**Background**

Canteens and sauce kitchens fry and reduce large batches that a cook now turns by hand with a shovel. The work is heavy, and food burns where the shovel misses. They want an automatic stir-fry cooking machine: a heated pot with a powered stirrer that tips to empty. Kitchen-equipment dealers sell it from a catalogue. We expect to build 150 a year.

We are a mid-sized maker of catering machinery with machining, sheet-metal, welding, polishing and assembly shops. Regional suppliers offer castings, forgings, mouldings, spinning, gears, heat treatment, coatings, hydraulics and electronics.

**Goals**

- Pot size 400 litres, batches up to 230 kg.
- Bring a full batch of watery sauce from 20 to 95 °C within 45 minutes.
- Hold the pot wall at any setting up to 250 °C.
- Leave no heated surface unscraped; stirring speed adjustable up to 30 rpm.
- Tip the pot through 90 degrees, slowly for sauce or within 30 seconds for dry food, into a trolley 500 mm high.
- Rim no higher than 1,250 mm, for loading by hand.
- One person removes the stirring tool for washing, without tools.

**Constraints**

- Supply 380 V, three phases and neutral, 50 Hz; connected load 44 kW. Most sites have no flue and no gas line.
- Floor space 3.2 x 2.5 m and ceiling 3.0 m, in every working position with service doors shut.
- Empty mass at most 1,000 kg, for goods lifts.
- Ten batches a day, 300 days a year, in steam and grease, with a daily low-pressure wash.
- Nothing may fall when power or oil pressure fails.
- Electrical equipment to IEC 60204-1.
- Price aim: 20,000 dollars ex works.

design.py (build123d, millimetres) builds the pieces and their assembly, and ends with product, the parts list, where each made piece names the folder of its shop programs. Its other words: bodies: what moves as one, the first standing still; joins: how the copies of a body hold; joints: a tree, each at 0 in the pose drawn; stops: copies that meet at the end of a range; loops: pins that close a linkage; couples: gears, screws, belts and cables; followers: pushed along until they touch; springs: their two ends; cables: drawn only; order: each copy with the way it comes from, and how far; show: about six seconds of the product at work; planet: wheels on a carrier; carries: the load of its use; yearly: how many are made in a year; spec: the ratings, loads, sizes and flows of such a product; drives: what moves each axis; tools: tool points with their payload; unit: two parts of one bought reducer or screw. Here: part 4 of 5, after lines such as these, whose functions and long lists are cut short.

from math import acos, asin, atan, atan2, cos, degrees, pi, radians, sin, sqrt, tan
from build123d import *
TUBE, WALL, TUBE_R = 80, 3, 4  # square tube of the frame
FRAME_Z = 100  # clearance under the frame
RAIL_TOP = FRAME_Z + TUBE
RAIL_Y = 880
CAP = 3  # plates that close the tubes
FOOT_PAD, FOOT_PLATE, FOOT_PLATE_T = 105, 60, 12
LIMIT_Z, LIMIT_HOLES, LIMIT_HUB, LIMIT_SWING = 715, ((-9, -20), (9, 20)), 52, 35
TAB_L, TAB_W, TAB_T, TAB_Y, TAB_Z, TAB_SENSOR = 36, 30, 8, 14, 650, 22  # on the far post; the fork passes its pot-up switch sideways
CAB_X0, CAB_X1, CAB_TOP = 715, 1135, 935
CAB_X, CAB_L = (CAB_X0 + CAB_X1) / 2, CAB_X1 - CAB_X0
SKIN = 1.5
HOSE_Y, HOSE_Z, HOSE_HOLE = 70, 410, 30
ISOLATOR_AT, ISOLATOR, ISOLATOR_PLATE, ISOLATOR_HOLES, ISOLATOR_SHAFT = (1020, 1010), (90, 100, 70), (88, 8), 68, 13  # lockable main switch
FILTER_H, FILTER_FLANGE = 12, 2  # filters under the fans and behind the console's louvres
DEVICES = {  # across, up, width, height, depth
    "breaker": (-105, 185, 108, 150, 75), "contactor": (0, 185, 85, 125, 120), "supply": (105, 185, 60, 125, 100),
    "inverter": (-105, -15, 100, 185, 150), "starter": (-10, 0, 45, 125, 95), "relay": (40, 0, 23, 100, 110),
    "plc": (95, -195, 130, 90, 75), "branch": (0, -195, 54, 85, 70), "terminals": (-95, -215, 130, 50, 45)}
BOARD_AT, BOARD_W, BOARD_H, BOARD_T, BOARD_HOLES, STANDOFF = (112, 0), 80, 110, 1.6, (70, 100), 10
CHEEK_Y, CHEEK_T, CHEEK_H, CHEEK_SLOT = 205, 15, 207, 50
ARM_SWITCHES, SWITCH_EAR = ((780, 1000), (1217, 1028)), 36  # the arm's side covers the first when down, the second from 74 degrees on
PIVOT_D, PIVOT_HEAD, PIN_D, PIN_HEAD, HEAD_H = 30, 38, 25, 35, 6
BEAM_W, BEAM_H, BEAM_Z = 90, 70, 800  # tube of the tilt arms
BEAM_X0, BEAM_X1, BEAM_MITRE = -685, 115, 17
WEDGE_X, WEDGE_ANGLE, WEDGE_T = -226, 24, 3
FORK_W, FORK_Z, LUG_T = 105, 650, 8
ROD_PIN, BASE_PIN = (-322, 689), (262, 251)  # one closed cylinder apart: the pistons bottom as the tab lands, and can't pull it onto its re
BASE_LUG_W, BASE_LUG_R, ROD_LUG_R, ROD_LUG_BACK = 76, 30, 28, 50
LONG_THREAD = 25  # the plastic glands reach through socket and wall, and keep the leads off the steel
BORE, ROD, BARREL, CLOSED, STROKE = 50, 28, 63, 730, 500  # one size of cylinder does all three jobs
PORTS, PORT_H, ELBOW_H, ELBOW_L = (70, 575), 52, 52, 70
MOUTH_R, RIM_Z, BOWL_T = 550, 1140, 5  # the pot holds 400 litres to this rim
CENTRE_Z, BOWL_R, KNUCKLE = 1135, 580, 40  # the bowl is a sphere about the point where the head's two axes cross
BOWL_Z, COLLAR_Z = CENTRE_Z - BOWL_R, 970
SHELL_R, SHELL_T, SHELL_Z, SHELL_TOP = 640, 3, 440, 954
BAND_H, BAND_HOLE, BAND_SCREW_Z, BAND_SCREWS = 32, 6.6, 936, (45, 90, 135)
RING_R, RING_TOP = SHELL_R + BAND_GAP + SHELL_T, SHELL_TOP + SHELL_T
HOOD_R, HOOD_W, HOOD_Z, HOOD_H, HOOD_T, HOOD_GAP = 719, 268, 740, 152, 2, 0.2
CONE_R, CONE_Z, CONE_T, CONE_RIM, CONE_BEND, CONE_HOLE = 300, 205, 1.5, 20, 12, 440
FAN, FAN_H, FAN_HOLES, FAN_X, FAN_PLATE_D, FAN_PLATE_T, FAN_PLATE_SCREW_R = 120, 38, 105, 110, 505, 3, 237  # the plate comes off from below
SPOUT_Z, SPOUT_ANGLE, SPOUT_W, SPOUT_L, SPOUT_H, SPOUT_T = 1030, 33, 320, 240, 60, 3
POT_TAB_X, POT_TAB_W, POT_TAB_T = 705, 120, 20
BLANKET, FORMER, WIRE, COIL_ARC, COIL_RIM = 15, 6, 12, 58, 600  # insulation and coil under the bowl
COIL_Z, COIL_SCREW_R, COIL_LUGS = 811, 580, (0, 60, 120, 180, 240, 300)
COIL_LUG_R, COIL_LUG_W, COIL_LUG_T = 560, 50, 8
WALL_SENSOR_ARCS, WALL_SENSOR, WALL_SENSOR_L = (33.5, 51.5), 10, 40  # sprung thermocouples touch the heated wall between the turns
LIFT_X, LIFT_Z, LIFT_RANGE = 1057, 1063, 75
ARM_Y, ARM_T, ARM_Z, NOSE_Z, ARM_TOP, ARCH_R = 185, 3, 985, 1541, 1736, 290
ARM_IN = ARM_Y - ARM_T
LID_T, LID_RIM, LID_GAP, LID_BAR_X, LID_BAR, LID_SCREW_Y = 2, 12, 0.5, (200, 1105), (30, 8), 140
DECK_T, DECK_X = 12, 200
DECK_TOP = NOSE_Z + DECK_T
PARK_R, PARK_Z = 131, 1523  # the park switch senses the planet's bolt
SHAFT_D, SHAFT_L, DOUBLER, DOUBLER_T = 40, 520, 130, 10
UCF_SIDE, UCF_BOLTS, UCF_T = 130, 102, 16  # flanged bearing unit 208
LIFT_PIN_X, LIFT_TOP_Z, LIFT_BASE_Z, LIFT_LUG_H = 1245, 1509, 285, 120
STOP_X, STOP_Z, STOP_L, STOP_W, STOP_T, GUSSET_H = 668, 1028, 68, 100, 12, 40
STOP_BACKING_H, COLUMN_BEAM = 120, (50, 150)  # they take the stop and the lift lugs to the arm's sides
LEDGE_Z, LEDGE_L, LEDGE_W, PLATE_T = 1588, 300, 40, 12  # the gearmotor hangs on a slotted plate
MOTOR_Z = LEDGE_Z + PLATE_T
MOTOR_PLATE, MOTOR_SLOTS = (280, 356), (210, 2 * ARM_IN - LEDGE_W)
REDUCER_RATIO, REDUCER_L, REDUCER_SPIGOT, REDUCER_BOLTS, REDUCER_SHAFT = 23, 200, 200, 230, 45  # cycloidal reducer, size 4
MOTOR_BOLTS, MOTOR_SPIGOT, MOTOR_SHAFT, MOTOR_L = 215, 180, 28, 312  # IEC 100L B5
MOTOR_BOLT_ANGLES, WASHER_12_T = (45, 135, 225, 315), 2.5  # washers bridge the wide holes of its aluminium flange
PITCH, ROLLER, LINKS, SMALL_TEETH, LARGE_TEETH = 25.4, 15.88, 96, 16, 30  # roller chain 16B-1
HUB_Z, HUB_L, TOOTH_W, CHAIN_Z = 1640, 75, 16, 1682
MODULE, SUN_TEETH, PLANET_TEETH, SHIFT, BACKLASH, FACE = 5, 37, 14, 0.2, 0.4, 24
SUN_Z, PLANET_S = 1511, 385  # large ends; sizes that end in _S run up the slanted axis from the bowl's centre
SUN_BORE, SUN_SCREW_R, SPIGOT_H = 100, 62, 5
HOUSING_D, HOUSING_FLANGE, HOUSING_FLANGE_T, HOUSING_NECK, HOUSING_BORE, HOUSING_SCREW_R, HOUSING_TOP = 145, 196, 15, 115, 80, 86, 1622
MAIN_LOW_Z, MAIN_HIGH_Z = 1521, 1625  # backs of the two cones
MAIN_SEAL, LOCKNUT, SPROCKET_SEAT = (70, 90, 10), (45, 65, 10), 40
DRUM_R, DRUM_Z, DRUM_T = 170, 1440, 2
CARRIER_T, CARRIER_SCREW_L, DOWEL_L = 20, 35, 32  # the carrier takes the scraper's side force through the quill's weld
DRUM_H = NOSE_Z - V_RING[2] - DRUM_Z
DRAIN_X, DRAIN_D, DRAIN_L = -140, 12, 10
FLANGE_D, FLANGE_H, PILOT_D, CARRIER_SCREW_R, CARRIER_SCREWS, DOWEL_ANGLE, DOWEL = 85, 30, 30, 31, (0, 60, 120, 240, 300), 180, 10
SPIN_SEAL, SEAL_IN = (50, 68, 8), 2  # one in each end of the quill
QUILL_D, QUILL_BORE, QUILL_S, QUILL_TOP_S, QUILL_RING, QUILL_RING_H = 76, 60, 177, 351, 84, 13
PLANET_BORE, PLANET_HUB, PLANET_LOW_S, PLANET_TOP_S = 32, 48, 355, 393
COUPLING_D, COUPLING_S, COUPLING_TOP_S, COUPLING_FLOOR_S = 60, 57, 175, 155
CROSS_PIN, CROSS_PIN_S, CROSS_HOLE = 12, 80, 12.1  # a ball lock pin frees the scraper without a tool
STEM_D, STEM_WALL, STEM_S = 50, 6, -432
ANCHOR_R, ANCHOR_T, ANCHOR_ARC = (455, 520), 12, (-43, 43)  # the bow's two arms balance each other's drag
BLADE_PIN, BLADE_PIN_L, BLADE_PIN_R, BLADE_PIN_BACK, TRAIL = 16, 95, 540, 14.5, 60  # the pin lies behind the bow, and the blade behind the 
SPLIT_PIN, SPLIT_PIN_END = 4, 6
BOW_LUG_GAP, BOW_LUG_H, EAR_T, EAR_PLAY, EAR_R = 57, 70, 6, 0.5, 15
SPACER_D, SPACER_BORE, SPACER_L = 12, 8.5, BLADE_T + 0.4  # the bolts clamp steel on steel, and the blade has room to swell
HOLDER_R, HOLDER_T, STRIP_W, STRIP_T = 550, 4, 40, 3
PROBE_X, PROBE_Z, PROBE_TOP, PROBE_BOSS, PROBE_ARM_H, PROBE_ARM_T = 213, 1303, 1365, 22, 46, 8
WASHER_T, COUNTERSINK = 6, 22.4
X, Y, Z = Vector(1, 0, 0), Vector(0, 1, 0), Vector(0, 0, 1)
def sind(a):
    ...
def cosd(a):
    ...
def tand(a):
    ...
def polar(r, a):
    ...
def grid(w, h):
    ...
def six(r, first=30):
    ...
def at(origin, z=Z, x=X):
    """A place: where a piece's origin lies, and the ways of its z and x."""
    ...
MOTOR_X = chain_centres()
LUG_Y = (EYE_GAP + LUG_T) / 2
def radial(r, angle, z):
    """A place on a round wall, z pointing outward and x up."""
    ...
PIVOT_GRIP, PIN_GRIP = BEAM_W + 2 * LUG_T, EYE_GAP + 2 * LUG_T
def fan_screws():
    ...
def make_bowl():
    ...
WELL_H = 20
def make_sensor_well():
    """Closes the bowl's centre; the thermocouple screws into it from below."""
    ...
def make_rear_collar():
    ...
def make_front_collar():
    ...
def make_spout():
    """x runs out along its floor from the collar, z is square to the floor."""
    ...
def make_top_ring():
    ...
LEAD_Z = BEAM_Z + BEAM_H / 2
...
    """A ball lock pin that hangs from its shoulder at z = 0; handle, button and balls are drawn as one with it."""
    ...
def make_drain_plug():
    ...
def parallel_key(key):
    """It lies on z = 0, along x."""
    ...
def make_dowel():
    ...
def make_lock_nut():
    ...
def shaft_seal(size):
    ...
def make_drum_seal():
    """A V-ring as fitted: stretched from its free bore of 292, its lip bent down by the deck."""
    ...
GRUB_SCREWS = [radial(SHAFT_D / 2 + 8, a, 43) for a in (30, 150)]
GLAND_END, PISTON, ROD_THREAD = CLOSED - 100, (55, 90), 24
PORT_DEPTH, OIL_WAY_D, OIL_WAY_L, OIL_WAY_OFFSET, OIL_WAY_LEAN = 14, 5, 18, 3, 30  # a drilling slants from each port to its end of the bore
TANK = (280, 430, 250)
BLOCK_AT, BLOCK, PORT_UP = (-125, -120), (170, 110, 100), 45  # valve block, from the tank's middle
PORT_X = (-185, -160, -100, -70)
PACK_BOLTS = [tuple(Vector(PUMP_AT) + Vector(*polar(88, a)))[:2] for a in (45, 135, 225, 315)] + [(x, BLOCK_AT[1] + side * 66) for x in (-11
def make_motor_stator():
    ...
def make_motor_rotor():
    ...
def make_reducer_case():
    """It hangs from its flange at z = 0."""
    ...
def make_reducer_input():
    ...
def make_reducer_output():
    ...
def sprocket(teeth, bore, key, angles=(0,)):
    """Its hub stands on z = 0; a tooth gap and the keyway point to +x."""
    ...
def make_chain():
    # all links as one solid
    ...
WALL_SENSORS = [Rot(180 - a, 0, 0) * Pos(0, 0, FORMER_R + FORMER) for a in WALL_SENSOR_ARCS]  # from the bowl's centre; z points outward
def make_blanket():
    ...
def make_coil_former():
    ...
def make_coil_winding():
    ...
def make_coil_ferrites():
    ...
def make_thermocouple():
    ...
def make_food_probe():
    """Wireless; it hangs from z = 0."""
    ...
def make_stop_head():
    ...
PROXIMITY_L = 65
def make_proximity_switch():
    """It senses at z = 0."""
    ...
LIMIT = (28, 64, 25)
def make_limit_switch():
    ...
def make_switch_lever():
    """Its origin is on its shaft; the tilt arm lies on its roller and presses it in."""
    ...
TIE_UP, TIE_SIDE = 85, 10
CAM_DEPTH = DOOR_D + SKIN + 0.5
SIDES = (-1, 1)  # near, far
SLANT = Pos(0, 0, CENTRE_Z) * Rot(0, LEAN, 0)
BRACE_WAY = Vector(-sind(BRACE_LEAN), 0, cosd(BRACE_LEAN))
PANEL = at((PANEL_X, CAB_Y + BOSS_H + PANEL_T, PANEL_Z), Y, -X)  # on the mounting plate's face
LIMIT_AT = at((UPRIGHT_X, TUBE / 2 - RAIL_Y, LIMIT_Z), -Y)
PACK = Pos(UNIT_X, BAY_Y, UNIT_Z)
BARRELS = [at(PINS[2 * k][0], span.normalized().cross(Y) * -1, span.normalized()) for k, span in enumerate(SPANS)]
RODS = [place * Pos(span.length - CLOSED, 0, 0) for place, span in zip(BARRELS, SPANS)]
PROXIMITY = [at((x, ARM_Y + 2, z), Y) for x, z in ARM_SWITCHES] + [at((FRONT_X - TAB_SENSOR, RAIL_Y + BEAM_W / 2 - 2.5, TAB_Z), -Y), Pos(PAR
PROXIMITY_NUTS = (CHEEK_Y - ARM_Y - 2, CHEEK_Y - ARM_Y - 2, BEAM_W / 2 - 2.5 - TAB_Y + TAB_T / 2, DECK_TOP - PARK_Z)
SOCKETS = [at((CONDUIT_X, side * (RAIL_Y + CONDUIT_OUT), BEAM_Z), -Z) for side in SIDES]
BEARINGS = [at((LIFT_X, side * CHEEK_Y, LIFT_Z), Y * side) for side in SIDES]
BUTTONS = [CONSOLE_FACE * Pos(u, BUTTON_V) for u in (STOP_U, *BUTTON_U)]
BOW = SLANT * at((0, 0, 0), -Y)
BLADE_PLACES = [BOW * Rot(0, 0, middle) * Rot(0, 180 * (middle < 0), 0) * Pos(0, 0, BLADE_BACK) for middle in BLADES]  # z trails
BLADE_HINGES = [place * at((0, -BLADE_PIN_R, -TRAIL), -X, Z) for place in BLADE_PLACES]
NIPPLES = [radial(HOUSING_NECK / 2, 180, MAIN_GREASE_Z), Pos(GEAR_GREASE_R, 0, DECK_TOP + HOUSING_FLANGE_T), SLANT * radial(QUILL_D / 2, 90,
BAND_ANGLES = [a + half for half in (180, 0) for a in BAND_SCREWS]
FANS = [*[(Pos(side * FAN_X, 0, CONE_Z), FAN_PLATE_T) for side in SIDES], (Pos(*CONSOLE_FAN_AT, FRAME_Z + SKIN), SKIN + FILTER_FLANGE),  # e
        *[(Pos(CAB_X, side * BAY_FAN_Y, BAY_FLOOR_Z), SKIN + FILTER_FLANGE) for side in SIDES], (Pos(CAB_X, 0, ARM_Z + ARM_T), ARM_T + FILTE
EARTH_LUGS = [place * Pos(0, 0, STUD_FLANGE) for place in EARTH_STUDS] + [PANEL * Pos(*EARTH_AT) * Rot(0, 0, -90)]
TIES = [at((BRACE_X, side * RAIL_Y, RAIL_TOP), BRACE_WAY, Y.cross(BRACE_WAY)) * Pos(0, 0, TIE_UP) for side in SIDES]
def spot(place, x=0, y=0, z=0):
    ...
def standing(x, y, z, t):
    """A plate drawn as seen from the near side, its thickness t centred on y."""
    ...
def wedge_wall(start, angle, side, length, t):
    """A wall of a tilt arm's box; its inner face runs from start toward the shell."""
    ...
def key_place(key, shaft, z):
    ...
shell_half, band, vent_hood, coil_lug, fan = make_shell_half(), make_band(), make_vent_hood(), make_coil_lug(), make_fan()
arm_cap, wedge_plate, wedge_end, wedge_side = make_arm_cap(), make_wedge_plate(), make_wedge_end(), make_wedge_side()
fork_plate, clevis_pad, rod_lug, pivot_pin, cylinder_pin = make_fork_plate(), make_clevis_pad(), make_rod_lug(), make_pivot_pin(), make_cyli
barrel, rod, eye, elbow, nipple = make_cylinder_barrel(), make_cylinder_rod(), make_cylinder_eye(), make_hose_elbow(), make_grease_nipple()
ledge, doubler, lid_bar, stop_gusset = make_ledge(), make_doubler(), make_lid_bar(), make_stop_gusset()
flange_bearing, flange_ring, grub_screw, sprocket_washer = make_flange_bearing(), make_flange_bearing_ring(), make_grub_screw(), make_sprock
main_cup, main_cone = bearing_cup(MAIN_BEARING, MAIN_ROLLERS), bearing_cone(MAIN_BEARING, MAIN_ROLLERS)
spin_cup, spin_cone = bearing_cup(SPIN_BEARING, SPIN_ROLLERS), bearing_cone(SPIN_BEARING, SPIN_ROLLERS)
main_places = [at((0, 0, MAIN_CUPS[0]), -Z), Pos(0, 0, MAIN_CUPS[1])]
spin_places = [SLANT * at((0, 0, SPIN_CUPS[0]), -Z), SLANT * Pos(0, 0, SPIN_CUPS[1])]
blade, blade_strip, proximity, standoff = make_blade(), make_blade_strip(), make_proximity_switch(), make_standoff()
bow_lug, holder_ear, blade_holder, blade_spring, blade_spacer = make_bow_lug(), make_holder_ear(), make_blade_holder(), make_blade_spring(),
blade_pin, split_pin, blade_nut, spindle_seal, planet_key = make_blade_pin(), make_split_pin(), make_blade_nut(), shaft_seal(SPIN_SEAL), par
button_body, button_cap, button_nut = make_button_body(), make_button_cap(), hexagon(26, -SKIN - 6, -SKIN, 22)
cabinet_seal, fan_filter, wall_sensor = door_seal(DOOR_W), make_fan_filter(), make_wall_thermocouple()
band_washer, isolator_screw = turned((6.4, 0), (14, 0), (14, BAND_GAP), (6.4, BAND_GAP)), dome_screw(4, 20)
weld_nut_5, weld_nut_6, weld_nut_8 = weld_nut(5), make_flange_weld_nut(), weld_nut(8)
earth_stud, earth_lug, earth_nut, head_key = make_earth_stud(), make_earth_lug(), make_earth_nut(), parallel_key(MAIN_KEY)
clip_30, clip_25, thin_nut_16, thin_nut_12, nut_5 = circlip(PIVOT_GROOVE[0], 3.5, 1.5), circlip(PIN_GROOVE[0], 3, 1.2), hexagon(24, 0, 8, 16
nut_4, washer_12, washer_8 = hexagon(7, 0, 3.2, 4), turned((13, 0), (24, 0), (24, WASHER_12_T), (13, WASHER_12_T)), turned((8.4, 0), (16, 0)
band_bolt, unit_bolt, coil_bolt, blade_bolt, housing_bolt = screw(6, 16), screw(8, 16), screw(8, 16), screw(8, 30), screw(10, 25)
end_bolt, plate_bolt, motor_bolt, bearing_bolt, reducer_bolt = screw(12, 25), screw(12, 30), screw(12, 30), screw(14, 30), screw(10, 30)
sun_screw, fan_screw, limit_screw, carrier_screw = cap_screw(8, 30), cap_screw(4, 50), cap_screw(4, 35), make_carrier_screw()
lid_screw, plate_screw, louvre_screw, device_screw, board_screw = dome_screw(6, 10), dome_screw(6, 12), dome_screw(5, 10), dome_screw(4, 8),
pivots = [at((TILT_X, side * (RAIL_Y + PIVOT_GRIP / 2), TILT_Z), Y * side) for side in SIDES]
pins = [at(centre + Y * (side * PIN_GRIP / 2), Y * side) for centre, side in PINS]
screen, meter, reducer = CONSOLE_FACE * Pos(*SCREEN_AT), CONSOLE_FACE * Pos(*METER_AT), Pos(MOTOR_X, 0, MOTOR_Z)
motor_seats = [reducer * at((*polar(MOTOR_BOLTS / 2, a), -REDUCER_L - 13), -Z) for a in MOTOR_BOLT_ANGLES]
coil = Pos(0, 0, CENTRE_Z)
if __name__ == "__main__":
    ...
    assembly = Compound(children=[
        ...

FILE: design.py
        BUTTONS[0] * button_body,  # Emergency stop body-1
        BUTTONS[0] * make_stop_head(),  # Emergency stop head-1
        *[place * button_body for place in BUTTONS[1:]],  # Push button
        *[place * button_cap for place in BUTTONS[1:]],  # Button cap
        *[place * button_nut for place in BUTTONS],  # Button nut
        LIMIT_AT * make_limit_switch(),  # Limit switch-1
        LIMIT_AT * Pos(0, LIMIT_HUB) * make_switch_lever(),  # Switch lever-1
        *[LIMIT_AT * Pos(x, y, LIMIT[2]) * limit_screw for x, y in LIMIT_HOLES],  # Switch screw
        *[place * proximity for place in PROXIMITY[:3]],  # Proximity switch
        PROXIMITY[3] * make_proximity_switch(),  # Park switch-1
        *[place * Pos(0, 0, z) * thin_nut_12 for place, z in zip(PROXIMITY, PROXIMITY_NUTS)],  # Switch nut
        Pos(0, 0, BOWL_Z) * make_bowl(),  # Bowl-1
        Pos(0, 0, BOWL_Z - BOWL_T) * make_sensor_well(),  # Sensor well-1
        Pos(0, 0, BOWL_Z - BOWL_T - WELL_H) * make_thermocouple(),  # Thermocouple-1
        Pos(0, 0, COLLAR_Z) * Rot(0, 0, 90) * make_front_collar(),  # Front collar-1
        Pos(0, 0, COLLAR_Z) * Rot(0, 0, -90) * make_rear_collar(),  # Rear collar-1
        at((-MOUTH_R - BOWL_T, 0, SPOUT_Z), (sind(SPOUT_ANGLE), 0, cosd(SPOUT_ANGLE)), (-cosd(SPOUT_ANGLE), 0, sind(SPOUT_ANGLE))) * make_spout(),  # Spout-1
        Pos(0, 0, SHELL_TOP) * make_top_ring(),  # Top ring-1
        *[Pos(0, 0, SHELL_TOP - BAND_H) * Rot(0, 0, a) * band for a in (180, 0)],  # Band
        at((MOUTH_R + BOWL_T, 0, RING_TOP + POT_TAB_T / 2), X, Y) * make_pot_tab(),  # Pot tab-1
        *[Pos(0, 0, SHELL_Z) * Rot(0, 0, a) * shell_half for a in (180, 0)],  # Shell half
        *[radial(RING_R, a, BAND_SCREW_Z) * band_bolt for a in BAND_ANGLES],  # Band bolt
        *[radial(SHELL_R, a, BAND_SCREW_Z) * band_washer for a in BAND_ANGLES],  # Band washer
        *[radial(SHELL_R - SHELL_T - 0.06, a, BAND_SCREW_Z) * weld_nut_6 for a in BAND_ANGLES],  # Weld nut M6
        *[Pos(0, 0, HOOD_Z) * Rot(0, 0, a) * vent_hood for a in (225, 315, 45, 135)],  # Vent hood
        Pos(0, 0, CONE_Z + CONE_T) * make_bottom_cone(),  # Bottom cone-1
        *[at((x, y, CONE_Z + CONE_T), -Z) * weld_nut_6 for x, y in six(FAN_PLATE_SCREW_R)],  # Weld nut M6
        Pos(0, 0, CONE_Z - FAN_PLATE_T) * make_fan_plate(),  # Fan plate-1
        *[at((x, y, CONE_Z - FAN_PLATE_T), -Z) * plate_screw for x, y in six(FAN_PLATE_SCREW_R)],  # Fan plate screw
        *[place * fan for place, _ in FANS],  # Fan
        *[place * at((0, 0, FILTER_FLANGE - t), -Z, Y) * fan_filter for place, t in FANS[2:]],  # Fan filter
        *[place * Pos(x, y, FAN_H) * fan_screw for place, _ in FANS for x, y in fan_screws()],  # Fan screw
        *[place * Pos(x, y, -t - 3.2) * nut_4 for place, t in FANS for x, y in fan_screws()],  # Nut M4
        *[Pos(0, 0, COIL_Z - COIL_LUG_T) * Rot(0, 0, a) * coil_lug for a in COIL_LUGS],  # Coil lug
        coil * make_coil_former(),  # Coil former-1
        coil * make_coil_winding(),  # Coil winding-1
        coil * make_coil_ferrites(),  # Coil ferrites-1
        coil * make_blanket(),  # Blanket-1
        *[coil * place * wall_sensor for place in WALL_SENSORS],  # Wall thermocouple
        *[Pos(*polar(COIL_SCREW_R, a), COIL_Z + FORMER) * washer_8 for a in COIL_LUGS],  # Washer M8
        *[Pos(*polar(COIL_SCREW_R, a), COIL_Z + FORMER + 1.6) * coil_bolt for a in COIL_LUGS],  # Coil bolt
        at((BEAM_X0 + CAP, -RAIL_Y, LEAD_Z), X, Y) * make_near_tilt_arm(),  # Near tilt arm-1
        at((BEAM_X0 + CAP, RAIL_Y, LEAD_Z), X, -Y) * make_far_tilt_arm(),  # Far tilt arm-1
        *[at((BEAM_X0, side * RAIL_Y, LEAD_Z), X, Y) * arm_cap for side in SIDES],  # Arm cap
        *[at((0, 0, z + side * WEDGE_T / 2), Z * -side) * wedge_plate for side in SIDES for z in (BEAM_Z + WEDGE_T / 2, BEAM_Z + BEAM_H - WEDGE_T / 2)],  # Wedge plate
        *[wedge_wall((BEAM_END, BEAM_OUT), BEAM_MITRE, side, END_WALL_L, 0) * wedge_end for side in SIDES],  # Wedge end
        *[wedge_wall(INNER_WALL_AT, WEDGE_ANGLE, side, INNER_WALL_L, -WEDGE_T) * wedge_side for side in SIDES],  # Wedge side
        *[standing(BEAM_X0 + FORK_W / 2, side * RAIL_Y + end * (BEAM_W + LUG_T) / 2, (FORK_Z + BEAM_Z + BEAM_H) / 2, LUG_T) * fork_plate for side in SIDES for end in SIDES],  # Fork plate
        *[Pos(ROD_PIN[0] + (ROD_LUG_R + 4 - ROD_LUG_BACK) / 2, side * RAIL_Y, BEAM_Z - LUG_T) * clevis_pad for side in SIDES],  # Clevis pad
        *[at((ROD_PIN[0], side * RAIL_Y + end * LUG_Y - LUG_T / 2, ROD_PIN[1]), Y) * rod_lug for side in SIDES for end in SIDES],  # Rod lug
        SOCKETS[0] * make_conduit_socket(),  # Conduit socket-1
        SOCKETS[1] * make_coil_socket(),  # Coil socket-1
        *[place * pivot_pin for place in pivots],  # Pivot pin

        *[place * Pos(0, 0, HEAD_H) * nipple for place in pivots],  # Grease nipple
        *[place * Pos(0, 0, -PIVOT_GRIP - 1.85) * clip_30 for place in pivots],  # Circlip 30
        *[place * barrel for place in BARRELS],  # Cylinder barrel
        *[place * rod for place in RODS],  # Cylinder rod
        *[place * eye for place in RODS],  # Cylinder eye
        *[place * Pos(x, 0, PORT_H) * elbow for place in BARRELS for x in PORTS],  # Hose elbow
        *[place * cylinder_pin for place in pins],  # Cylinder pin
        *[place * Pos(0, 0, -PIN_GRIP - 1.55) * clip_25 for place in pins],  # Circlip 25
        *[place * flange_bearing for place in BEARINGS],  # Flange bearing
        *[place * flange_ring for place in BEARINGS],  # Flange bearing ring
        *[place * seat * grub_screw for place in BEARINGS for seat in GRUB_SCREWS],  # Grub screw
        *[place * Pos(x, y, UCF_T) * bearing_bolt for place in BEARINGS for x, y in grid(UCF_BOLTS, UCF_BOLTS)],  # Bearing bolt
        Pos(0, 0, NOSE_Z) * make_arm_skin(),  # Arm skin-1
        Pos(0, 0, NOSE_Z) * make_soffit(),  # Soffit-1
        Pos(0, 0, NOSE_Z) * make_arm_rib(),  # Arm rib-1
        at((CAB_X1 - ARM_T, 0, 0), X, Y) * make_arm_back(),  # Arm back-1
        Pos(CAB_X, 0, ARM_Z) * make_column_floor(),  # Column floor-1
        at((CAB_X1 - ARM_T - COLUMN_BEAM[0] / 2, -ARM_IN, LIFT_TOP_Z), Y) * make_column_beam(),  # Column beam-1
        at((CAB_X0 + ARM_T, 0, ARM_Z + ARM_T + STOP_BACKING_H / 2), X, Y) * make_stop_backing(),  # Stop backing-1
        Pos(0, 0, NOSE_Z) * make_head_deck(),  # Head deck-1
        *[Pos(MOTOR_X, side * MOTOR_SLOTS[1] / 2, LEDGE_Z) * ledge for side in SIDES],  # Ledge
        *[standing(LIFT_X, side * (ARM_IN - DOUBLER_T / 2), LIFT_Z, DOUBLER_T) * doubler for side in SIDES],  # Doubler
        at((LIFT_X, 0, LIFT_Z), Y) * make_arm_shaft(),  # Arm shaft-1
        at((CAB_X1, 0, LIFT_TOP_Z), X, Y) * make_arm_pad(),  # Arm pad-1
        *[Pos(x, 0, ARM_TOP - LID_BAR[1]) * lid_bar for x in LID_BAR_X],  # Lid bar
        Pos(0, 0, ARM_TOP) * make_lid(),  # Lid-1
        Pos(0, 0, ARM_TOP - LID_RIM) * make_lid_rim(),  # Lid rim-1
        *[Pos(x, y, ARM_TOP + LID_T) * lid_screw for x, y in lid_screws()],  # Lid screw
        Pos(CAB_X0 - STOP_L / 2, 0, STOP_Z) * make_stop_plate(),  # Stop plate-1
        *[standing(CAB_X0, side * (STOP_W / 2 - LUG_T), STOP_Z + STOP_T, LUG_T) * stop_gusset for side in SIDES],  # Stop gusset
        at((STOP_X, 0, RING_TOP + POT_TAB_T + BOLT_HEAD[16]), -Z) * screw(16, 65),  # Stop bolt-1
        Pos(STOP_X, 0, STOP_Z - 8) * thin_nut_16,  # Thin nut M16
        reducer * make_motor_plate(),  # Motor plate-1
        *[reducer * Pos(x, y, PLATE_T) * washer_12 for x, y in grid(*MOTOR_SLOTS)],  # Washer M12
        *[reducer * Pos(x, y, PLATE_T + WASHER_12_T) * plate_bolt for x, y in grid(*MOTOR_SLOTS)],  # Plate bolt
        reducer * make_reducer_case(),  # Reducer case-1
        reducer * make_reducer_input(),  # Reducer input-1
        reducer * make_reducer_output(),  # Reducer output-1
        *[reducer * Pos(x, y, PLATE_T) * reducer_bolt for x, y in six(REDUCER_BOLTS / 2)],  # Reducer bolt
        reducer * Pos(0, 0, -REDUCER_L) * make_motor_stator(),  # Motor stator-1
        reducer * Pos(0, 0, -REDUCER_L) * make_motor_rotor(),  # Motor rotor-1
        *[seat * washer_12 for seat in motor_seats],  # Washer M12
        *[seat * Pos(0, 0, WASHER_12_T) * motor_bolt for seat in motor_seats],  # Motor bolt
        Pos(MOTOR_X, 0, 0) * key_place(REDUCER_KEY, REDUCER_SHAFT, MAIN_KEY_Z) * parallel_key(REDUCER_KEY),  # Reducer key-1
        Pos(MOTOR_X, 0, HUB_Z) * sprocket(SMALL_TEETH, REDUCER_SHAFT, REDUCER_KEY),  # Drive sprocket-1
        Pos(0, 0, HUB_Z) * sprocket(LARGE_TEETH, SPROCKET_SEAT, MAIN_KEY, MAIN_KEYS),  # Head sprocket-1
        *[Pos(x, 0, HUB_Z + HUB_L) * sprocket_washer for x in (0, MOTOR_X)],  # Sprocket washer
        *[Pos(x, 0, HUB_Z + HUB_L + WASHER_T) * end_bolt for x in (0, MOTOR_X)],  # End bolt
        Pos(0, 0, CHAIN_Z) * make_chain(),  # Chain-1
        Location() * make_head_housing(),  # Head housing-1
        *[Pos(x, y, DECK_TOP + HOUSING_FLANGE_T) * housing_bolt for x, y in six(HOUSING_SCREW_R)],  # Housing bolt
        *[place * main_cup for place in main_places],  # Head bearing cup
        *[place * main_cone for place in main_places],  # Head bearing cone
        Location() * make_head_spacer(),  # Head spacer-1
        Pos(0, 0, HOUSING_Z) * shaft_seal(MAIN_SEAL),  # Main seal-1
        Pos(0, 0, CENTRE_Z) * make_sun_gear(),  # Sun gear-1
        *[at((x, y, SUN_Z - FACE + COUNTERBORE[1]), -Z) * sun_screw for x, y in six(SUN_SCREW_R, 0)],  # Sun screw
        Location() * make_head_shaft(),  # Head shaft-1
        Pos(0, 0, MAIN_HIGH_Z) * make_lock_nut(),  # Shaft nut-1
        *[Rot(0, 0, a) * key_place(MAIN_KEY, SPROCKET_SEAT, MAIN_KEY_Z) * head_key for a in MAIN_KEYS],  # Head key
        Pos(0, 0, DRUM_Z) * make_carrier(),  # Carrier-1
        Pos(0, 0, DRUM_Z) * Rot(0, 0, 90) * make_drum(),  # Drum-1
        Pos(0, 0, DRUM_Z + DRUM_H) * make_drum_rim(),  # Drum rim-1
        Pos(0, 0, DRUM_Z + DRUM_H) * make_drum_seal(),  # Drum seal-1
        at((DRAIN_X, 0, DRUM_Z), -Z) * make_drain_plug(),  # Drain plug-1
        *[place * nipple for place in NIPPLES],  # Grease nipple
        *[at((*polar(CARRIER_SCREW_R, a), DRUM_Z), -Z) * carrier_screw for a in CARRIER_SCREWS],  # Carrier screw
        Pos(*polar(CARRIER_SCREW_R, DOWEL_ANGLE), DRUM_Z + 2) * make_dowel(),  # Dowel-1
        SLANT * make_quill(),  # Quill-1
        standing(0, 0, CENTRE_Z, PROBE_ARM_T) * make_probe_arm(),  # Probe arm-1
        Pos(PROBE_X, 0, PROBE_Z) * make_probe_boss(),  # Probe boss-1
        Pos(PROBE_X, 0, PROBE_Z) * make_food_probe(),  # Food probe-1
        *[place * spin_cup for place in spin_places],  # Spindle cup
        *[place * spin_cone for place in spin_places],  # Spindle cone
        SLANT * make_spindle_spacer(),  # Spindle spacer-1
        *[SLANT * Pos(0, 0, s) * spindle_seal for s in (QUILL_S + SEAL_IN, QUILL_TOP_S - SEAL_IN - SPIN_SEAL[2])],  # Spindle seal
        SLANT * make_spindle(),  # Spindle-1
        SLANT * make_seal_collar(),  # Seal collar-1
        *[SLANT * Rot(0, 0, a) * key_place(PLANET_KEY, PLANET_BORE, PLANET_KEY_S) * planet_key for a in PLANET_KEYS],  # Planet key
        SLANT * make_planet_gear(),  # Planet gear-1
        SLANT * Pos(0, 0, PLANET_TOP_S) * make_planet_washer(),  # Planet washer-1
        SLANT * Pos(0, 0, PLANET_TOP_S + WASHER_T) * screw(10, 25),  # Planet bolt-1
        SLANT * at((0, COUPLING_D / 2, CROSS_PIN_S), Y, Z) * make_coupling_pin(),  # Coupling pin-1
        SLANT * make_stem_head(),  # Stem head-1
        SLANT * make_stem(),  # Stem-1
        SLANT * Pos(0, 0, STEM_S) * make_stem_plug(),  # Stem plug-1
        BOW * Pos(0, 0, -ANCHOR_T / 2) * make_anchor(),  # Anchor-1
        *[place * Pos(0, 0, z) * bow_lug for place in BLADE_HINGES for z in (-BOW_LUG_GAP / 2 - LUG_T, BOW_LUG_GAP / 2)],  # Bow lug
        *[place * Pos(0, 0, z) * holder_ear for place in BLADE_HINGES for z in (-EAR_IN - EAR_T, EAR_IN)],  # Holder ear
        *[place * blade_spring for place in BLADE_HINGES],  # Blade spring
        *[place * Pos(0, 0, EAR_IN + EAR_T) * blade_pin for place in BLADE_HINGES],  # Blade pin
        *[place * Pos(0, 0, EAR_IN + EAR_T + SPLIT_PIN_END - BLADE_PIN_L) * split_pin for place in BLADE_HINGES],  # Split pin
        *[place * Pos(0, 0, -HOLDER_T) * blade_holder for place in BLADE_PLACES],  # Blade holder
        *[place * blade for place in BLADE_PLACES],  # Blade
        *[place * Pos(x, y) * blade_spacer for place in BLADE_PLACES for x, y in blade_screws()],  # Blade spacer
        *[place * Pos(0, 0, SPACER_L) * blade_strip for place in BLADE_PLACES],  # Blade strip
        *[place * at((x, y, -HOLDER_T), -Z) * blade_bolt for place in BLADE_PLACES for x, y in blade_screws()],  # Blade bolt
        *[place * Pos(x, y, SPACER_L + STRIP_T) * blade_nut for place in BLADE_PLACES for x, y in blade_screws()],  # Blade nut
    ])


# ================================================================ product
def c(name, first=1, last=None):
    """The copies of a piece, from first to last."""
    return [f"{name}-{k}" for k in range(first, (last or first) + 1)]


def one(*names):
    return [f"{name}-1" for name in names]


def made(finish, material, *names, **more):
    return {name: {"folder": name.lower().replace(" ", "_"), "material": material, "finish": finish, **more} for name in names}


def bought(name, material, finish, grams, *threads, **more):
    return {"bought": name, "material": material, "finish": finish, "grams": grams, **({"threads": list(threads)} if threads else {}), **more}


def thread(male, d, pitch, start, end):
    return {"male": male, "d": d, "pitch": pitch, "from": list(start), "to": list(end)}


def tapped(d, pitch, places, z0, z1):
    return [thread(False, d, pitch, (x, y, z0), (x, y, z1)) for x, y in places]


def joined(how, piece, *others):
    return [[piece, other, how] for other in others]


def paired(how, pieces, others):
    return [[a, b, how] for a, b in zip(pieces, others)]


def put(copies, direction, travel):
    return {"put": [copies] if isinstance(copies, str) else copies, "from": list(direction), "travel": travel}


def moved(copies, *path):
    return {"put": [copies] if isinstance(copies, str) else copies, "path": [list(move) for move in path]}


def group(name, *steps):
    return {"group": name, "steps": list(steps)}


def first(copy):
    return {"put": [copy]}


def lead(d, *corners, finish="black rubber"):
    """A cable along straight runs with round corners; each corner is (body, point), or a point on the body before it."""
    bodies, points, body = [], [], "frame"
    for corner in corners:
        body, point = corner if isinstance(corner, tuple) and isinstance(corner[0], str) else (body, corner)
        bodies.append(body)
        points.append(Vector(point))
    runs = [b - a for a, b in zip(points, points[1:])]
    wants = [0, *(4 * d * tand(a.get_angle(b) / 2) for a, b in zip(runs, runs[1:])), 0]
    fits = [min(1, 0.98 * run.length / (a + b + 1e-6)) for run, a, b in zip(runs, wants, wants[1:])]
    through = [[bodies[0], points[0], runs[0]]]
    for k in range(1, len(runs)):
        reach = wants[k] * min(fits[k - 1], fits[k])
        through += [[bodies[k], points[k] + run.normalized() * (side * reach), run] for side, run in zip(SIDES, runs[k - 1:])][:2 if reach > 0.5 else 1]
    through.append([bodies[-1], points[-1], runs[-1]])
    return {"d": d, "finish": finish, "through": [[body, list(point), list(run.normalized())] for body, point, run in through]}


def terminal(name, row, across=0):
    """A terminal in a device's upper (1) or lower (-1) row."""
    u, v, _, h, d = DEVICES[name]
    return spot(PANEL, u + across, v + row * 0.375 * h, 0.8 * d)


def board_terminal(u, v):
    return spot(PANEL, BOARD_AT[0] + u, BOARD_AT[1] + v, STANDOFF + BOARD_T)


def earth_tail(k):
    return spot(EARTH_LUGS[k], 0, 20, LUG_SHEET)


def before(point, out):
    """That point, drawn out in front of the mounting plate."""
    return Vector(point.X, PANEL.position.Y + out, point.Z)


def jumper(d, a, b, out, finish="black rubber"):
    return lead(d, a, before(a, out), before(b, out), b, finish=finish)


def to_cabinet(start, out, x, z):
    """From a terminal through the grommet in the cabinet's far wall."""
    return [start, before(start, out), (x, PANEL.position.Y + out, z), (x, 780, z)]


def to_console(d, start, out, place, depth):
    back = spot(place, 0, 0, -depth - 60)
    return lead(d, start, before(start, out), (back.X, PANEL.position.Y + out, 800), back, spot(place, 0, 0, -depth), finish="grey plastic")


def conduit_rise(k, d, sag=0):
    """From a rail up its brace and through the tie; the bow toward the pot gives up 250 mm as it tips."""
    tied = spot(TIES[k], (TUBE + d) / 2 + 1.5, TIE_SIDE)
    foot, turn = tied - BRACE_WAY * ((tied.Z - RAIL_TOP - d / 2 - 1.5) / BRACE_WAY.Z), tied + BRACE_WAY * (4 * d)
    bow = turn - Y * (260 * SIDES[k]) - BRACE_WAY * sag
    return [foot + X * 300, foot, turn, bow, bow + Z * (6.5 * d) - X * 55]


def hose_end(cylinder, port, beyond=0):
    return ("near barrel", "far barrel", "lift barrel")[cylinder], spot(BARRELS[cylinder], PORTS[port] - ELBOW_L - beyond, 0, PORT_H + ELBOW_H)


def block_port(k, side, beyond=0):
    return spot(PACK, PORT_X[k], BLOCK_AT[1] + side * (BLOCK[1] / 2 + beyond), TANK[2] + PORT_UP)


def tilt_hose(cylinder, port):
    side = SIDES[cylinder]
    y, start = side * RAIL_Y + (2 * port - 1) * 15, block_port(port, side)
    over = [] if port == 0 else [(250, y + 10, 335)]
    rise = 830 + 25 * port
    return lead(14, start, (start.X, side * 770, start.Z), (rise, y, start.Z - 60), (rise, y, 155), (530 - 20 * port, y, 155), *([(415, y, 205)] if port else []), *[("frame", p) for p in over],
                hose_end(cylinder, port, 40 + 30 * port), hose_end(cylinder, port))


def lift_hose(port):
    y, start = (2 * port - 1) * HOSE_Y, block_port(2 + port, -1)
    tail = [(1215, y, HOSE_Z), (1215, y, 130), ("lift barrel", (LIFT_PIN_X + PORT_H + ELBOW_H, 0, 130))] if port == 0 else [(1220, y + 10, HOSE_Z), (1235, y + 30, 230), ("lift barrel", (LIFT_PIN_X + PORT_H + ELBOW_H, 25, 230)), hose_end(2, port, 330)]
    return lead(14, start, (start.X, y + 120, start.Z), (start.X + 20, y, HOSE_Z), (CAB_X1 + 10, y, HOSE_Z + 0.1), *tail, hose_end(2, port))


STAINLESS, BRUSHED = "stainless steel 304", "stainless steel"
CYLINDER = "hydraulic cylinder 50/28 x 500, double acting, eye ends for 25 mm pins, 160 bar"
POWER_PACK = "hydraulic power pack 1.5 kW 380 V, gear pump 8 l/min, 70 bar, 25 l tank, two 4/3 solenoid valves 24 V with pilot check valves, proportional flow valve 0.15 to 5 l/min with 0-10 V input"
MOTOR = "IEC induction motor 100L B5, 2.2 kW, 1430 rpm, 380 V"
REDUCER = "cycloidal reducer size 4, 23:1, vertical flange, IEC 100 input"
COIL = "dished induction coil 40 kW for a 1100 mm wok, litz wire on a glass laminate former, with ferrites"
MAIN, SPIN = "taper roller bearing 30210, 50 x 90 x 21.75", "taper roller bearing 32008, 40 x 68 x 19"
CONE_STEEL = "bearing steel 100Cr6 ring and rollers, pressed steel cage"
UCF, HINGE, LOCK = "stainless flanged bearing unit UCF208, shaft 40, bolts 102 apart", "stainless weld-on hinge 14 x 80", "cam lock 19 x 20, cam 45"
LIMIT_NAME = "limit switch with adjustable roller lever and return spring, 24 V, IP65"
ISOLATOR_NAME = "main switch 4-pole 100 A 400 V for panel mounting, rotary, with detents and a padlock handle, IP65"
SCREEN_NAME, METER_NAME = "touchscreen 7 inch, 24 V 6 W", "temperature controller 72 x 72, 24 V, with receiver for a wireless probe"
STOP_NAME, BUTTON_NAME = "latching mushroom emergency stop switch for a 22 mm hole, two break contacts, 24 V", "industrial push button 22 mm, momentary, 1 NO, 24 V"

pieces = {
    **made(BRUSHED, STAINLESS, "Side rail", "Cross member", "Spine", "Diagonal", "Post", "Brace", "Tube cap", "Foot plate", "Pivot sleeve", "Base lug", "Switch upright", "Switch tab",
           "Cabinet stud", "Cabinet rail", "Cabinet tie", "Cabinet floor", "Bay floor", "Cabinet rib", "Rest rail", "Cabinet skin", "Cabinet top", "Cabinet back",
           "Cheek", "Far cheek", "Pot rest", "Rest cap", "Cabinet pad",
           "Lift lug", "Console side", "Console vent side", "Console hood", "Console floor", "Panel boss", "Louvre panel", "Louvre baffle", "Cabinet door", "Console door",
           "Sensor well", "Spout", "Top ring", "Band", "Pot tab", "Shell half", "Vent hood", "Bottom cone", "Fan plate", "Coil lug",
           "Near tilt arm", "Far tilt arm", "Arm cap", "Wedge plate", "Wedge end", "Wedge side", "Fork plate", "Clevis pad", "Rod lug", "Conduit socket", "Coil socket",
           "Arm skin", "Soffit", "Arm back", "Column floor", "Column beam", "Stop backing", "Head deck", "Ledge", "Doubler", "Arm shaft", "Arm pad", "Lid bar", "Lid", "Lid rim", "Stop plate", "Stop gusset",
           "Carrier", "Drum", "Drum rim", "Quill", "Probe arm", "Probe boss", "Stem head", "Stem", "Stem plug", "Anchor", "Bow lug", "Holder ear", "Blade holder", "Blade spacer", "Blade strip"),
    **made(BRUSHED, "stainless spring steel 301", "Blade spring"),
    **made("polished stainless steel", STAINLESS, "Front collar", "Rear collar"),
    **made(BRUSHED, "stainless steel 430", "Bowl"),  # magnetic, for induction; welded to the 304 pieces with 309L filler
    **made(BRUSHED, "stainless steel 420", "Pivot pin", "Cylinder pin"),
    **made("bronze", "phosphor bronze", "Pivot bush"),
    **made("zinc steel", "galvanised steel DX51D", "Mounting plate"),
    **made("zinc steel", "mild steel S235", "Motor plate"),
    **made("blackened steel", "steel C45", "Head housing", "Sprocket washer", "Planet washer"),
    **made("steel", "steel C45", "Head spacer", "Spindle spacer"),
    **made(BRUSHED, "stainless steel 420", "Head shaft", "Spindle", "Seal collar"),  # from bar tempered to 800 MPa; they stand over the food
    **made("steel", "case-hardening steel 16MnCr5", "Sun gear", "Planet gear"),
    **made("white plastic", "PTFE", "Blade"),
    **made("green", "FR4", "Valve board"),
    **made(BRUSHED, STAINLESS, "Arm rib"),
    **{name: {"bought": size, "finish": BRUSHED} for name, size in {
        "Thin nut M16": "ISO4035 M16", "Switch nut": "ISO4035 M12x1", "Nut M5": "ISO4032 M5", "Nut M4": "ISO4032 M4", "Washer M8": "ISO7089 M8", "Washer M12": "ISO7089 M12", "Dowel": f"ISO2338 {DOWEL}x{DOWEL_L}",
        "Louvre screw": "ISO7380 M5x10", "Lid screw": "ISO7380 M6x10", "Device screw": "ISO7045 M4x8", "Board screw": "ISO7045 M3x6", "Carrier screw": f"ISO10642 M10x{CARRIER_SCREW_L}",
        "Switch screw": "ISO4762 M4x35", "Fan screw": "ISO4762 M4x50", "Fan plate screw": "ISO7380 M6x12", "Earth bolt": "ISO4017 M6x16", "Earth nut": "ISO7040 M6", "Band bolt": "ISO4017 M6x16",
        "Unit bolt": "ISO4017 M8x16", "Coil bolt": "ISO4017 M8x16", "Blade bolt": "ISO4017 M8x30", "Housing bolt": "ISO4017 M10x25", "Planet bolt": "ISO4017 M10x25",
        "Reducer bolt": "ISO4017 M10x30", "End bolt": "ISO4017 M12x25", "Plate bolt": "ISO4017 M12x30", "Motor bolt": "ISO4017 M12x30", "Bearing bolt": "ISO4017 M14x30",
        "Stop bolt": "ISO4017 M16x65", "Pack bolt": "ISO4017 M10x25", "Grub screw": "ISO4026 M8x8", "Main switch screw": "ISO7045 M4x20"}.items()},
    "Sun screw": {"bought": "ISO4762 M8x30", "finish": "blackened steel"},  # class 12.9: their friction holds 1.5 kN m, the sun bears 0.4
    **{f"Weld nut M{d}": bought(f"hexagon weld nut DIN 929 M{d}", STAINLESS, BRUSHED, grams, thread(False, d, pitch, (0, 0, 0), (0, 0, -WELD_NUTS[d][1])))
       for d, pitch, grams in ((5, 0.8, 1.7), (8, 1.25, 6))},
    "Weld nut M6": bought("hexagon weld nut with flange ISO 21670 M6", STAINLESS, BRUSHED, 6, thread(False, 6, 1, (0, 0, 0), (0, 0, -FLANGE_NUT[1]))),
    "Earth stud": bought("earthing stud M6, 16 long, with a 14 mm flange, for welding", STAINLESS, BRUSHED, 5, thread(True, 6, 1, (0, 0, 2), (0, 0, 16))),
    "Blade nut": bought("all-metal lock nut ISO 7042 M8, stainless", STAINLESS, BRUSHED, 5, thread(False, 8, 1.25, (0, 0, 0), (0, 0, 8))),
    "Blade pin": bought("clevis pin ISO 2341 B 16 x 95, 4 mm cross hole, hardened stainless", "stainless steel 420", BRUSHED, 162),
    "Split pin": bought("opened split pin ISO1234 4 x 25, in 16 mm pin, stainless", STAINLESS, BRUSHED, 2.9, set=True),  # it goes in straight, and its legs are then bent
    "Coupling pin": bought("ball lock pin 12 x 60, round handle, all stainless, 62 kN double shear", STAINLESS, BRUSHED, 150),
    "Drain plug": bought("taper screw plug DIN906 M12x1.5, stainless, hexagon socket 6", STAINLESS, BRUSHED, 7, thread(True, DRAIN_D, 1.5, (0, 0, 0), (0, 0, -DRAIN_L))),
    "Foot": bought("stainless levelling foot M16 x 100, base 105, 1000 kg", "stainless steel", "polished stainless steel", 620, thread(True, 16, 2, (0, 0, 40), (0, 0, FRAME_Z + 20))),
    "Hinge pin": bought(HINGE, STAINLESS, BRUSHED, 66),
    "Hinge knuckle": bought(HINGE, STAINLESS, BRUSHED, 42),
    "Lock barrel": bought(LOCK, "zinc die-cast", "chrome", 20, thread(True, 19, 1, (0, 0, 0), (0, 0, 0.5 - CAM_DEPTH))),
    "Lock plug": bought(LOCK, "zinc die-cast", "chrome", 18),
    "Lock cam": bought(LOCK, "zinc steel", "zinc steel", 11),
    "Lock nut": bought(LOCK, "zinc steel", "zinc steel", 3, thread(False, 19, 1, (0, 0, -SKIN), (0, 0, -SKIN - 3))),
    "Rail grommet": bought("oval grommet 150 x 54 for a 4 mm wall", "rubber EPDM", "black rubber", 20),
    "Wall grommet": bought("oval grommet 150 x 54 for 1.5 mm sheet", "rubber EPDM", "black rubber", 18),
    "Hose grommet": bought("rubber grommet 30 x 25 for 1.5 mm sheet", "rubber EPDM", "black rubber", 4),
    "Lead grommet": bought("rubber grommet 40 x 35 for 3 mm sheet", "silicone", "black rubber", 6),
    "Cabinet door seal": bought("self-adhesive hollow door seal 10 x 22, 2.5 m", "EPDM foam rubber", "black rubber", 150),
    "Console door seal": bought("self-adhesive hollow door seal 10 x 22, 2.1 m", "EPDM foam rubber", "black rubber", 125),
    "Fan filter": bought("filter guard with washable mat for a 120 mm fan, IP54", "ABS", "black plastic", 35),
    "Louvre filter": bought("outlet filter 220 x 300 with washable mat, IP55", "ABS", "black plastic", 95),
    "Band washer": bought("packing washer 6.4 x 14 x 3", STAINLESS, BRUSHED, 2.9),  # chosen from 1 to 5 thick, to fill the gap as it turns out
    "Gland M12": bought("cable gland M12 x 1.5, for 3 to 6.5 mm, IP68", "PA6", "black plastic", 4, thread(True, 12, 1.5, (0, 0, 0), (0, 0, -12))),
    "Gland nut M12": bought("gland lock nut M12 x 1.5", "PA6", "black plastic", 1, thread(False, 12, 1.5, (0, 0, 0), (0, 0, -5))),
    "Gland M25": bought("cable gland M25 x 1.5, for 9 to 16 mm", "PA6", "black plastic", 18, thread(True, 25, 1.5, (0, 0, 0), (0, 0, -12))),
    "Gland nut M25": bought("gland lock nut M25 x 1.5", "PA6", "black plastic", 3, thread(False, 25, 1.5, (0, 0, 0), (0, 0, -5))),
    "Gland M32": bought("conduit gland M32 x 1.5, long thread, for 28.5 mm corrugated conduit", "PA6", "black plastic", 28, thread(True, 32, 1.5, (0, 0, 0), (0, 0, -LONG_THREAD))),
    "Coil gland": bought("conduit gland M40 x 1.5, long thread, for 34.5 mm corrugated conduit", "PA6", "black plastic", 60, thread(True, 40, 1.5, (0, 0, 0), (0, 0, -LONG_THREAD))),
    "Gland M40": bought("brass cable gland M40 x 1.5, for 22 to 32 mm", "brass, nickel-plated", "nickel", 190, thread(True, 40, 1.5, (0, 0, 0), (0, 0, -12))),
    "Gland nut M40": bought("gland lock nut M40 x 1.5", "brass, nickel-plated", "nickel", 24, thread(False, 40, 1.5, (0, 0, 0), (0, 0, -5))),
    **{name: bought("cable tie 4.8 x 450", "PA6", "white plastic", 3, flexible=True) for name in ("Cable tie", "Far cable tie")},
    "Generator": bought("induction generator 40 kW 380 V, air cooled, with a settable limit on its mains power, three thermocouple inputs, overheat cut-out and 230 V fan output", "steel", "light grey paint", 34000),
    "Oil tank": bought(POWER_PACK, "steel", "dark grey paint", 30000, *tapped(10, 1.5, PACK_BOLTS, TANK[2], TANK[2] - 18)),
    "Pump motor": bought(POWER_PACK, "aluminium", "blue paint", 14000),
    "Valve block": bought(POWER_PACK, "aluminium", "steel", 8000),
    "Main switch": bought(ISOLATOR_NAME, "PA6", "black plastic", 520, *tapped(4, 0.7, grid(ISOLATOR_HOLES, ISOLATOR_HOLES), -SKIN, -SKIN - 14)),
    "Main switch plate": bought(ISOLATOR_NAME, "PA6", "yellow plastic", 50),
    "Main switch knob": bought(ISOLATOR_NAME, "PA6", "red plastic", 45),
    "Breaker": bought("circuit breaker 4-pole 80 A 400 V with earth leakage trip", "PA6", "light grey plastic", 1500),
    "Branch breaker": bought("circuit breaker 3-pole and neutral C16 400 V", "PA6", "light grey plastic", 360),
    "Contactor": bought("contactor 3-pole 95 A 400 V, coil 24 V", "PA6", "dark grey plastic", 1600),
    "Power supply": bought("power supply 380 V to 24 V 5 A, fused", "aluminium", "aluminium", 650),
    "Inverter": bought("frequency inverter 2.2 kW 380 V 5.1 A with DC braking and safe torque off", "PC-ABS", "dark grey plastic", 1700),
    "Pump starter": bought("motor starter 400 V 4 A: contactor with overload relay, coil 24 V", "PA6", "light grey plastic", 500),
    "Safety relay": bought("safety relay 24 V, two channels", "PA6", "yellow plastic", 200),
    "PLC": bought("PLC 24 V, 14 inputs, 10 transistor outputs, 0-10 V output, RS-485", "PC-ABS", "light grey plastic", 520),
    "Mains terminals": bought("terminal block 5-way 100 A 600 V with cover", "PA6", "black plastic", 350),
    "Earth lug": bought("cable lug 16 mm2, M6", "copper, tinned", "tin", 5),
    "Standoff": bought("hexagon standoff M3 x 10, male-female", "brass", "brass", 2, thread(True, 3, 0.5, (0, 0, 0), (0, 0, -6)), thread(False, 3, 0.5, (0, 0, STANDOFF), (0, 0, STANDOFF - 7))),
    "Touchscreen": bought(SCREEN_NAME, "ABS", "grey plastic", 520),
    "Screen glass": bought(SCREEN_NAME, "glass", "#b9c8d6 plastic", 50),
    "Screen clip": bought("panel clip for a 192 x 138 instrument", "ABS", "black plastic", 30),
    "Temperature meter": bought(METER_NAME, "ABS", "dark grey plastic", 220),
    "Meter glass": bought(METER_NAME, "acrylic", "black plastic", 3),
    "Meter clip": bought("panel clip for a 68 x 68 instrument", "ABS", "black plastic", 12),
    "Emergency stop body": bought(STOP_NAME, "PA6", "black plastic", 42, thread(True, 22, 1.5, (0, 0, 0), (0, 0, -14))),
    "Emergency stop head": bought(STOP_NAME, "PA6", "red plastic", 14),
    "Push button": bought(BUTTON_NAME, "PA6", "chrome", 31, thread(True, 22, 1.5, (0, 0, 0), (0, 0, -14))),
    "Button cap": bought(BUTTON_NAME, "PC", "green plastic", 3),
    "Button nut": bought("panel nut M22 x 1.5", "PA6", "grey plastic", 3, thread(False, 22, 1.5, (0, 0, -SKIN), (0, 0, -SKIN - 6))),
    "Limit switch": bought(LIMIT_NAME, "zinc die-cast", "dark grey paint", 140),
    "Switch lever": bought(LIMIT_NAME, "stainless steel", BRUSHED, 35),
    **{name: bought(f"inductive proximity switch M12 x 1, 24 V, {kind}, factor 1, make and break outputs", "brass, nickel-plated", "nickel", 35, thread(True, 12, 1, (0, 0, 0), (0, 0, PROXIMITY_L - 8)))
       for name, kind in (("Proximity switch", "4 mm, flush"), ("Park switch", "8 mm, non-flush"))},
    "Thermocouple": bought("screw-in thermocouple type K, M8", "stainless steel", BRUSHED, 20, thread(True, 8, 1.25, (0, 0, 0), (0, 0, 11))),
    "Wall thermocouple": bought("spring-loaded surface thermocouple type K, insulated junction, M10 x 1", "stainless steel", BRUSHED, 35, thread(True, WALL_SENSOR, 1, (0, 0, 0), (0, 0, -FORMER))),
    "Food probe": bought("wireless food temperature probe 500 mm, M12, with its own cell", "stainless steel", "polished stainless steel", 380, thread(True, 12, 1.75, (0, 0, 0), (0, 0, 14))),
    "Fan": bought("fan 120 x 38, 230 V 20 W", "aluminium", "black paint", 520),
    "Coil former": bought(COIL, "glass laminate", "#c9c27a plastic", 14500, *[thread(False, WALL_SENSOR, 1, spot(place), spot(place, z=-FORMER)) for place in WALL_SENSORS]),
    "Coil winding": bought(COIL, "copper", "copper", 15000),
    "Coil ferrites": bought(COIL, "ferrite", "black", 7500),
    "Blanket": bought("ceramic fibre blanket 15 mm", "ceramic fibre felt", "white felt", 1900),
    "Grease nipple": bought("grease nipple DIN 71412 A M8 x 1", "stainless steel", BRUSHED, 4, thread(True, 8, 1, (0, 0, 0), (0, 0, -5.5))),
    "Circlip 30": bought("shaft circlip DIN 471 30 x 1.5, groove 28.6 x 1.6", "stainless spring steel", BRUSHED, 3.3, flexible=True),
    "Circlip 25": bought("shaft circlip DIN 471 25 x 1.2, groove 23.9 x 1.3", "stainless spring steel", BRUSHED, 1.9, flexible=True),
    "Cylinder barrel": bought(CYLINDER, "steel", "#123c8c paint", 7100, *tapped(16.7, 1.337, [(x, 0) for x in PORTS], PORT_H, PORT_H - PORT_DEPTH)),
    "Cylinder rod": bought(CYLINDER, "steel, hard chromed", "chrome", 3400, thread(True, ROD_THREAD, 2, (CLOSED - 88, 0, 0), (CLOSED - 52, 0, 0))),
    "Cylinder eye": bought(CYLINDER, "steel", "#123c8c paint", 1200, thread(False, ROD_THREAD, 2, (CLOSED - 88, 0, 0), (CLOSED - 45, 0, 0))),
    "Hose elbow": bought("hydraulic hose elbow 90 degrees, DN8, with G 3/8 adapter and crimped ferrule", "steel", "brass", 130, thread(True, 16.7, 1.337, (0, 0, 0), (0, 0, -11))),
    "Flange bearing": bought(UCF, "stainless steel", "polished stainless steel", 1620),
    "Flange bearing ring": bought(UCF, "stainless steel", "bright steel", 280, *[thread(False, 8, 1.25, spot(seat, z=-2), spot(seat, z=-8)) for seat in GRUB_SCREWS]),
    "Reducer case": bought(REDUCER, "cast iron", "blue paint", 29000, *tapped(10, 1.5, six(REDUCER_BOLTS / 2), 0, -18),
                           *tapped(12, 1.75, [polar(MOTOR_BOLTS / 2, a) for a in (45, 135, 225, 315)], -REDUCER_L, 20 - REDUCER_L)),
    "Reducer input": bought(REDUCER, "bearing steel", "steel", 4000),

    "Reducer output": bought(REDUCER, "steel", "steel", 5500, *tapped(12, 1.75, [(0, 0)], MAIN_TOP - MOTOR_Z, MAIN_TOP - MOTOR_Z - 28)),
    "Motor stator": bought(MOTOR, "aluminium", "blue paint", 14500),
    "Motor rotor": bought(MOTOR, "steel", "steel", 6500),
    "Reducer key": bought("parallel key DIN 6885 A 14 x 9 x 70", "steel C45", "steel", 66),
    "Head key": bought("parallel key DIN 6885 A 12 x 8 x 70", "steel C45", "steel", 51),
    "Planet key": bought("parallel key DIN 6885 A 10 x 8 x 36", "steel C45", "steel", 21),
    "Drive sprocket": bought("sprocket 16B-1, 16 teeth, hub 75 long, bore 45, keyway 14", "steel C45", "steel", 3150),
    "Head sprocket": bought("sprocket 16B-1, 30 teeth, hub 75 long, bore 40, two keyways 12", "steel C45", "steel", 7400),
    "Chain": bought("roller chain 16B-1, simplex, 96 pitches", "steel", "grey steel", 6600),
    "Head bearing cup": bought(MAIN, "bearing steel 100Cr6", "ground steel", 178),
    "Head bearing cone": bought(MAIN, CONE_STEEL, "ground steel", 362),
    "Spindle cup": bought(SPIN, "bearing steel 100Cr6", "ground steel", 89),
    "Spindle cone": bought(SPIN, CONE_STEEL, "ground steel", 181),
    "Main seal": bought("rotary shaft seal 70 x 90 x 10, type AS, FKM", "rubber FKM", "brown rubber", 40),
    "Spindle seal": bought("rotary shaft seal 50 x 68 x 8, type AS, FKM", "rubber FKM", "brown rubber", 24),  # the upper one keeps water out, and lets spent grease into the drum
    "Drum seal": bought("V-ring seal VL-325, for a 310 to 335 shaft, FKM", "rubber FKM", "black rubber", 65),
    "Shaft nut": bought("self-locking shaft nut KM9, M45 x 1.5", "steel", "steel", 120, thread(False, 45, 1.5, (0, 0, 0), (0, 0, LOCKNUT[2]))),
}
pieces["Head shaft"]["threads"] = [thread(True, 45, 1.5, (0, 0, MAIN_HIGH_Z - 1), (0, 0, HUB_Z))]
pieces["Foot plate"]["threads"] = tapped(16, 2, [(0, 0)], 0, FOOT_PLATE_T)
pieces["Stop plate"]["threads"] = tapped(16, 2, [(STOP_X - CAB_X0 + STOP_L / 2, 0)], 0, STOP_T)
pieces["Switch tab"]["threads"] = tapped(12, 1, [(TAB_L / 2 - TAB_SENSOR, 0)], 0, TAB_T)
pieces["Far cheek"]["threads"] = tapped(12, 1, [(x - LIFT_X, z - LIFT_Z) for x, z in ARM_SWITCHES], 0, CHEEK_T) + tapped(14, 2, grid(UCF_BOLTS, UCF_BOLTS), 0, CHEEK_T)
pieces["Head deck"]["threads"] = tapped(12, 1, [(PARK_R, 0)], 0, DECK_T) + tapped(10, 1.5, six(HOUSING_SCREW_R), 0, DECK_T)
pieces["Carrier"]["threads"] = tapped(DRAIN_D, 1.5, [(DRAIN_X, 0)], 0, CARRIER_T)


def earthing(k):
    return c("Earth stud", k) + c("Earth lug", k) + c("Earth nut", k)


def door_louvres(k):
    """A cabinet door's baffle, its louvre panel, screws and nuts; the third door has none."""
    return [c("Louvre baffle", 2 + k), c("Louvre panel", 3 + k), c("Louvre screw", 9 + 4 * k, 12 + 4 * k), c("Nut M5", 5 + 4 * k, 8 + 4 * k)] * (k < 3)


LEAVES, DOOR_SEALS = c("Cabinet door", 1, 2) + one("Console door"), c("Cabinet door seal", 1, 2) + one("Console door seal")
bodies = {
    "frame": one("Side rail"),
    "pot": one("Bowl", "Sensor well", "Thermocouple", "Front collar", "Rear collar", "Spout", "Top ring", "Pot tab", "Bottom cone", "Fan plate", "Coil former", "Coil winding",
               "Coil ferrites", "Blanket", "Near tilt arm", "Far tilt arm", "Conduit socket") + c("Band", 1, 2) + c("Shell half", 1, 2) + c("Band bolt", 1, 6) + c("Vent hood", 1, 4)
    + c("Weld nut M6", 1, 12) + c("Fan plate screw", 1, 6) + c("Nut M4", 1, 4) + earthing(2)
    + c("Fan", 1, 2) + c("Fan screw", 1, 4) + c("Coil lug", 1, 6) + c("Washer M8", 1, 6) + c("Coil bolt", 1, 6) + c("Arm cap", 1, 2) + c("Wedge plate", 1, 4) + c("Wedge end", 1, 2)
    + c("Wedge side", 1, 2) + c("Fork plate", 1, 4) + c("Clevis pad", 1, 2) + c("Rod lug", 1, 4) + c("Pivot pin", 1, 2) + c("Grease nipple", 1, 2) + c("Circlip 30", 1, 2)
    + one("Gland M32", "Coil socket", "Coil gland") + c("Lead grommet", 1, 2) + c("Wall thermocouple", 1, 2) + c("Band washer", 1, 6)
    + c("Cylinder pin", 2) + c("Cylinder pin", 4) + c("Circlip 25", 2) + c("Circlip 25", 4),
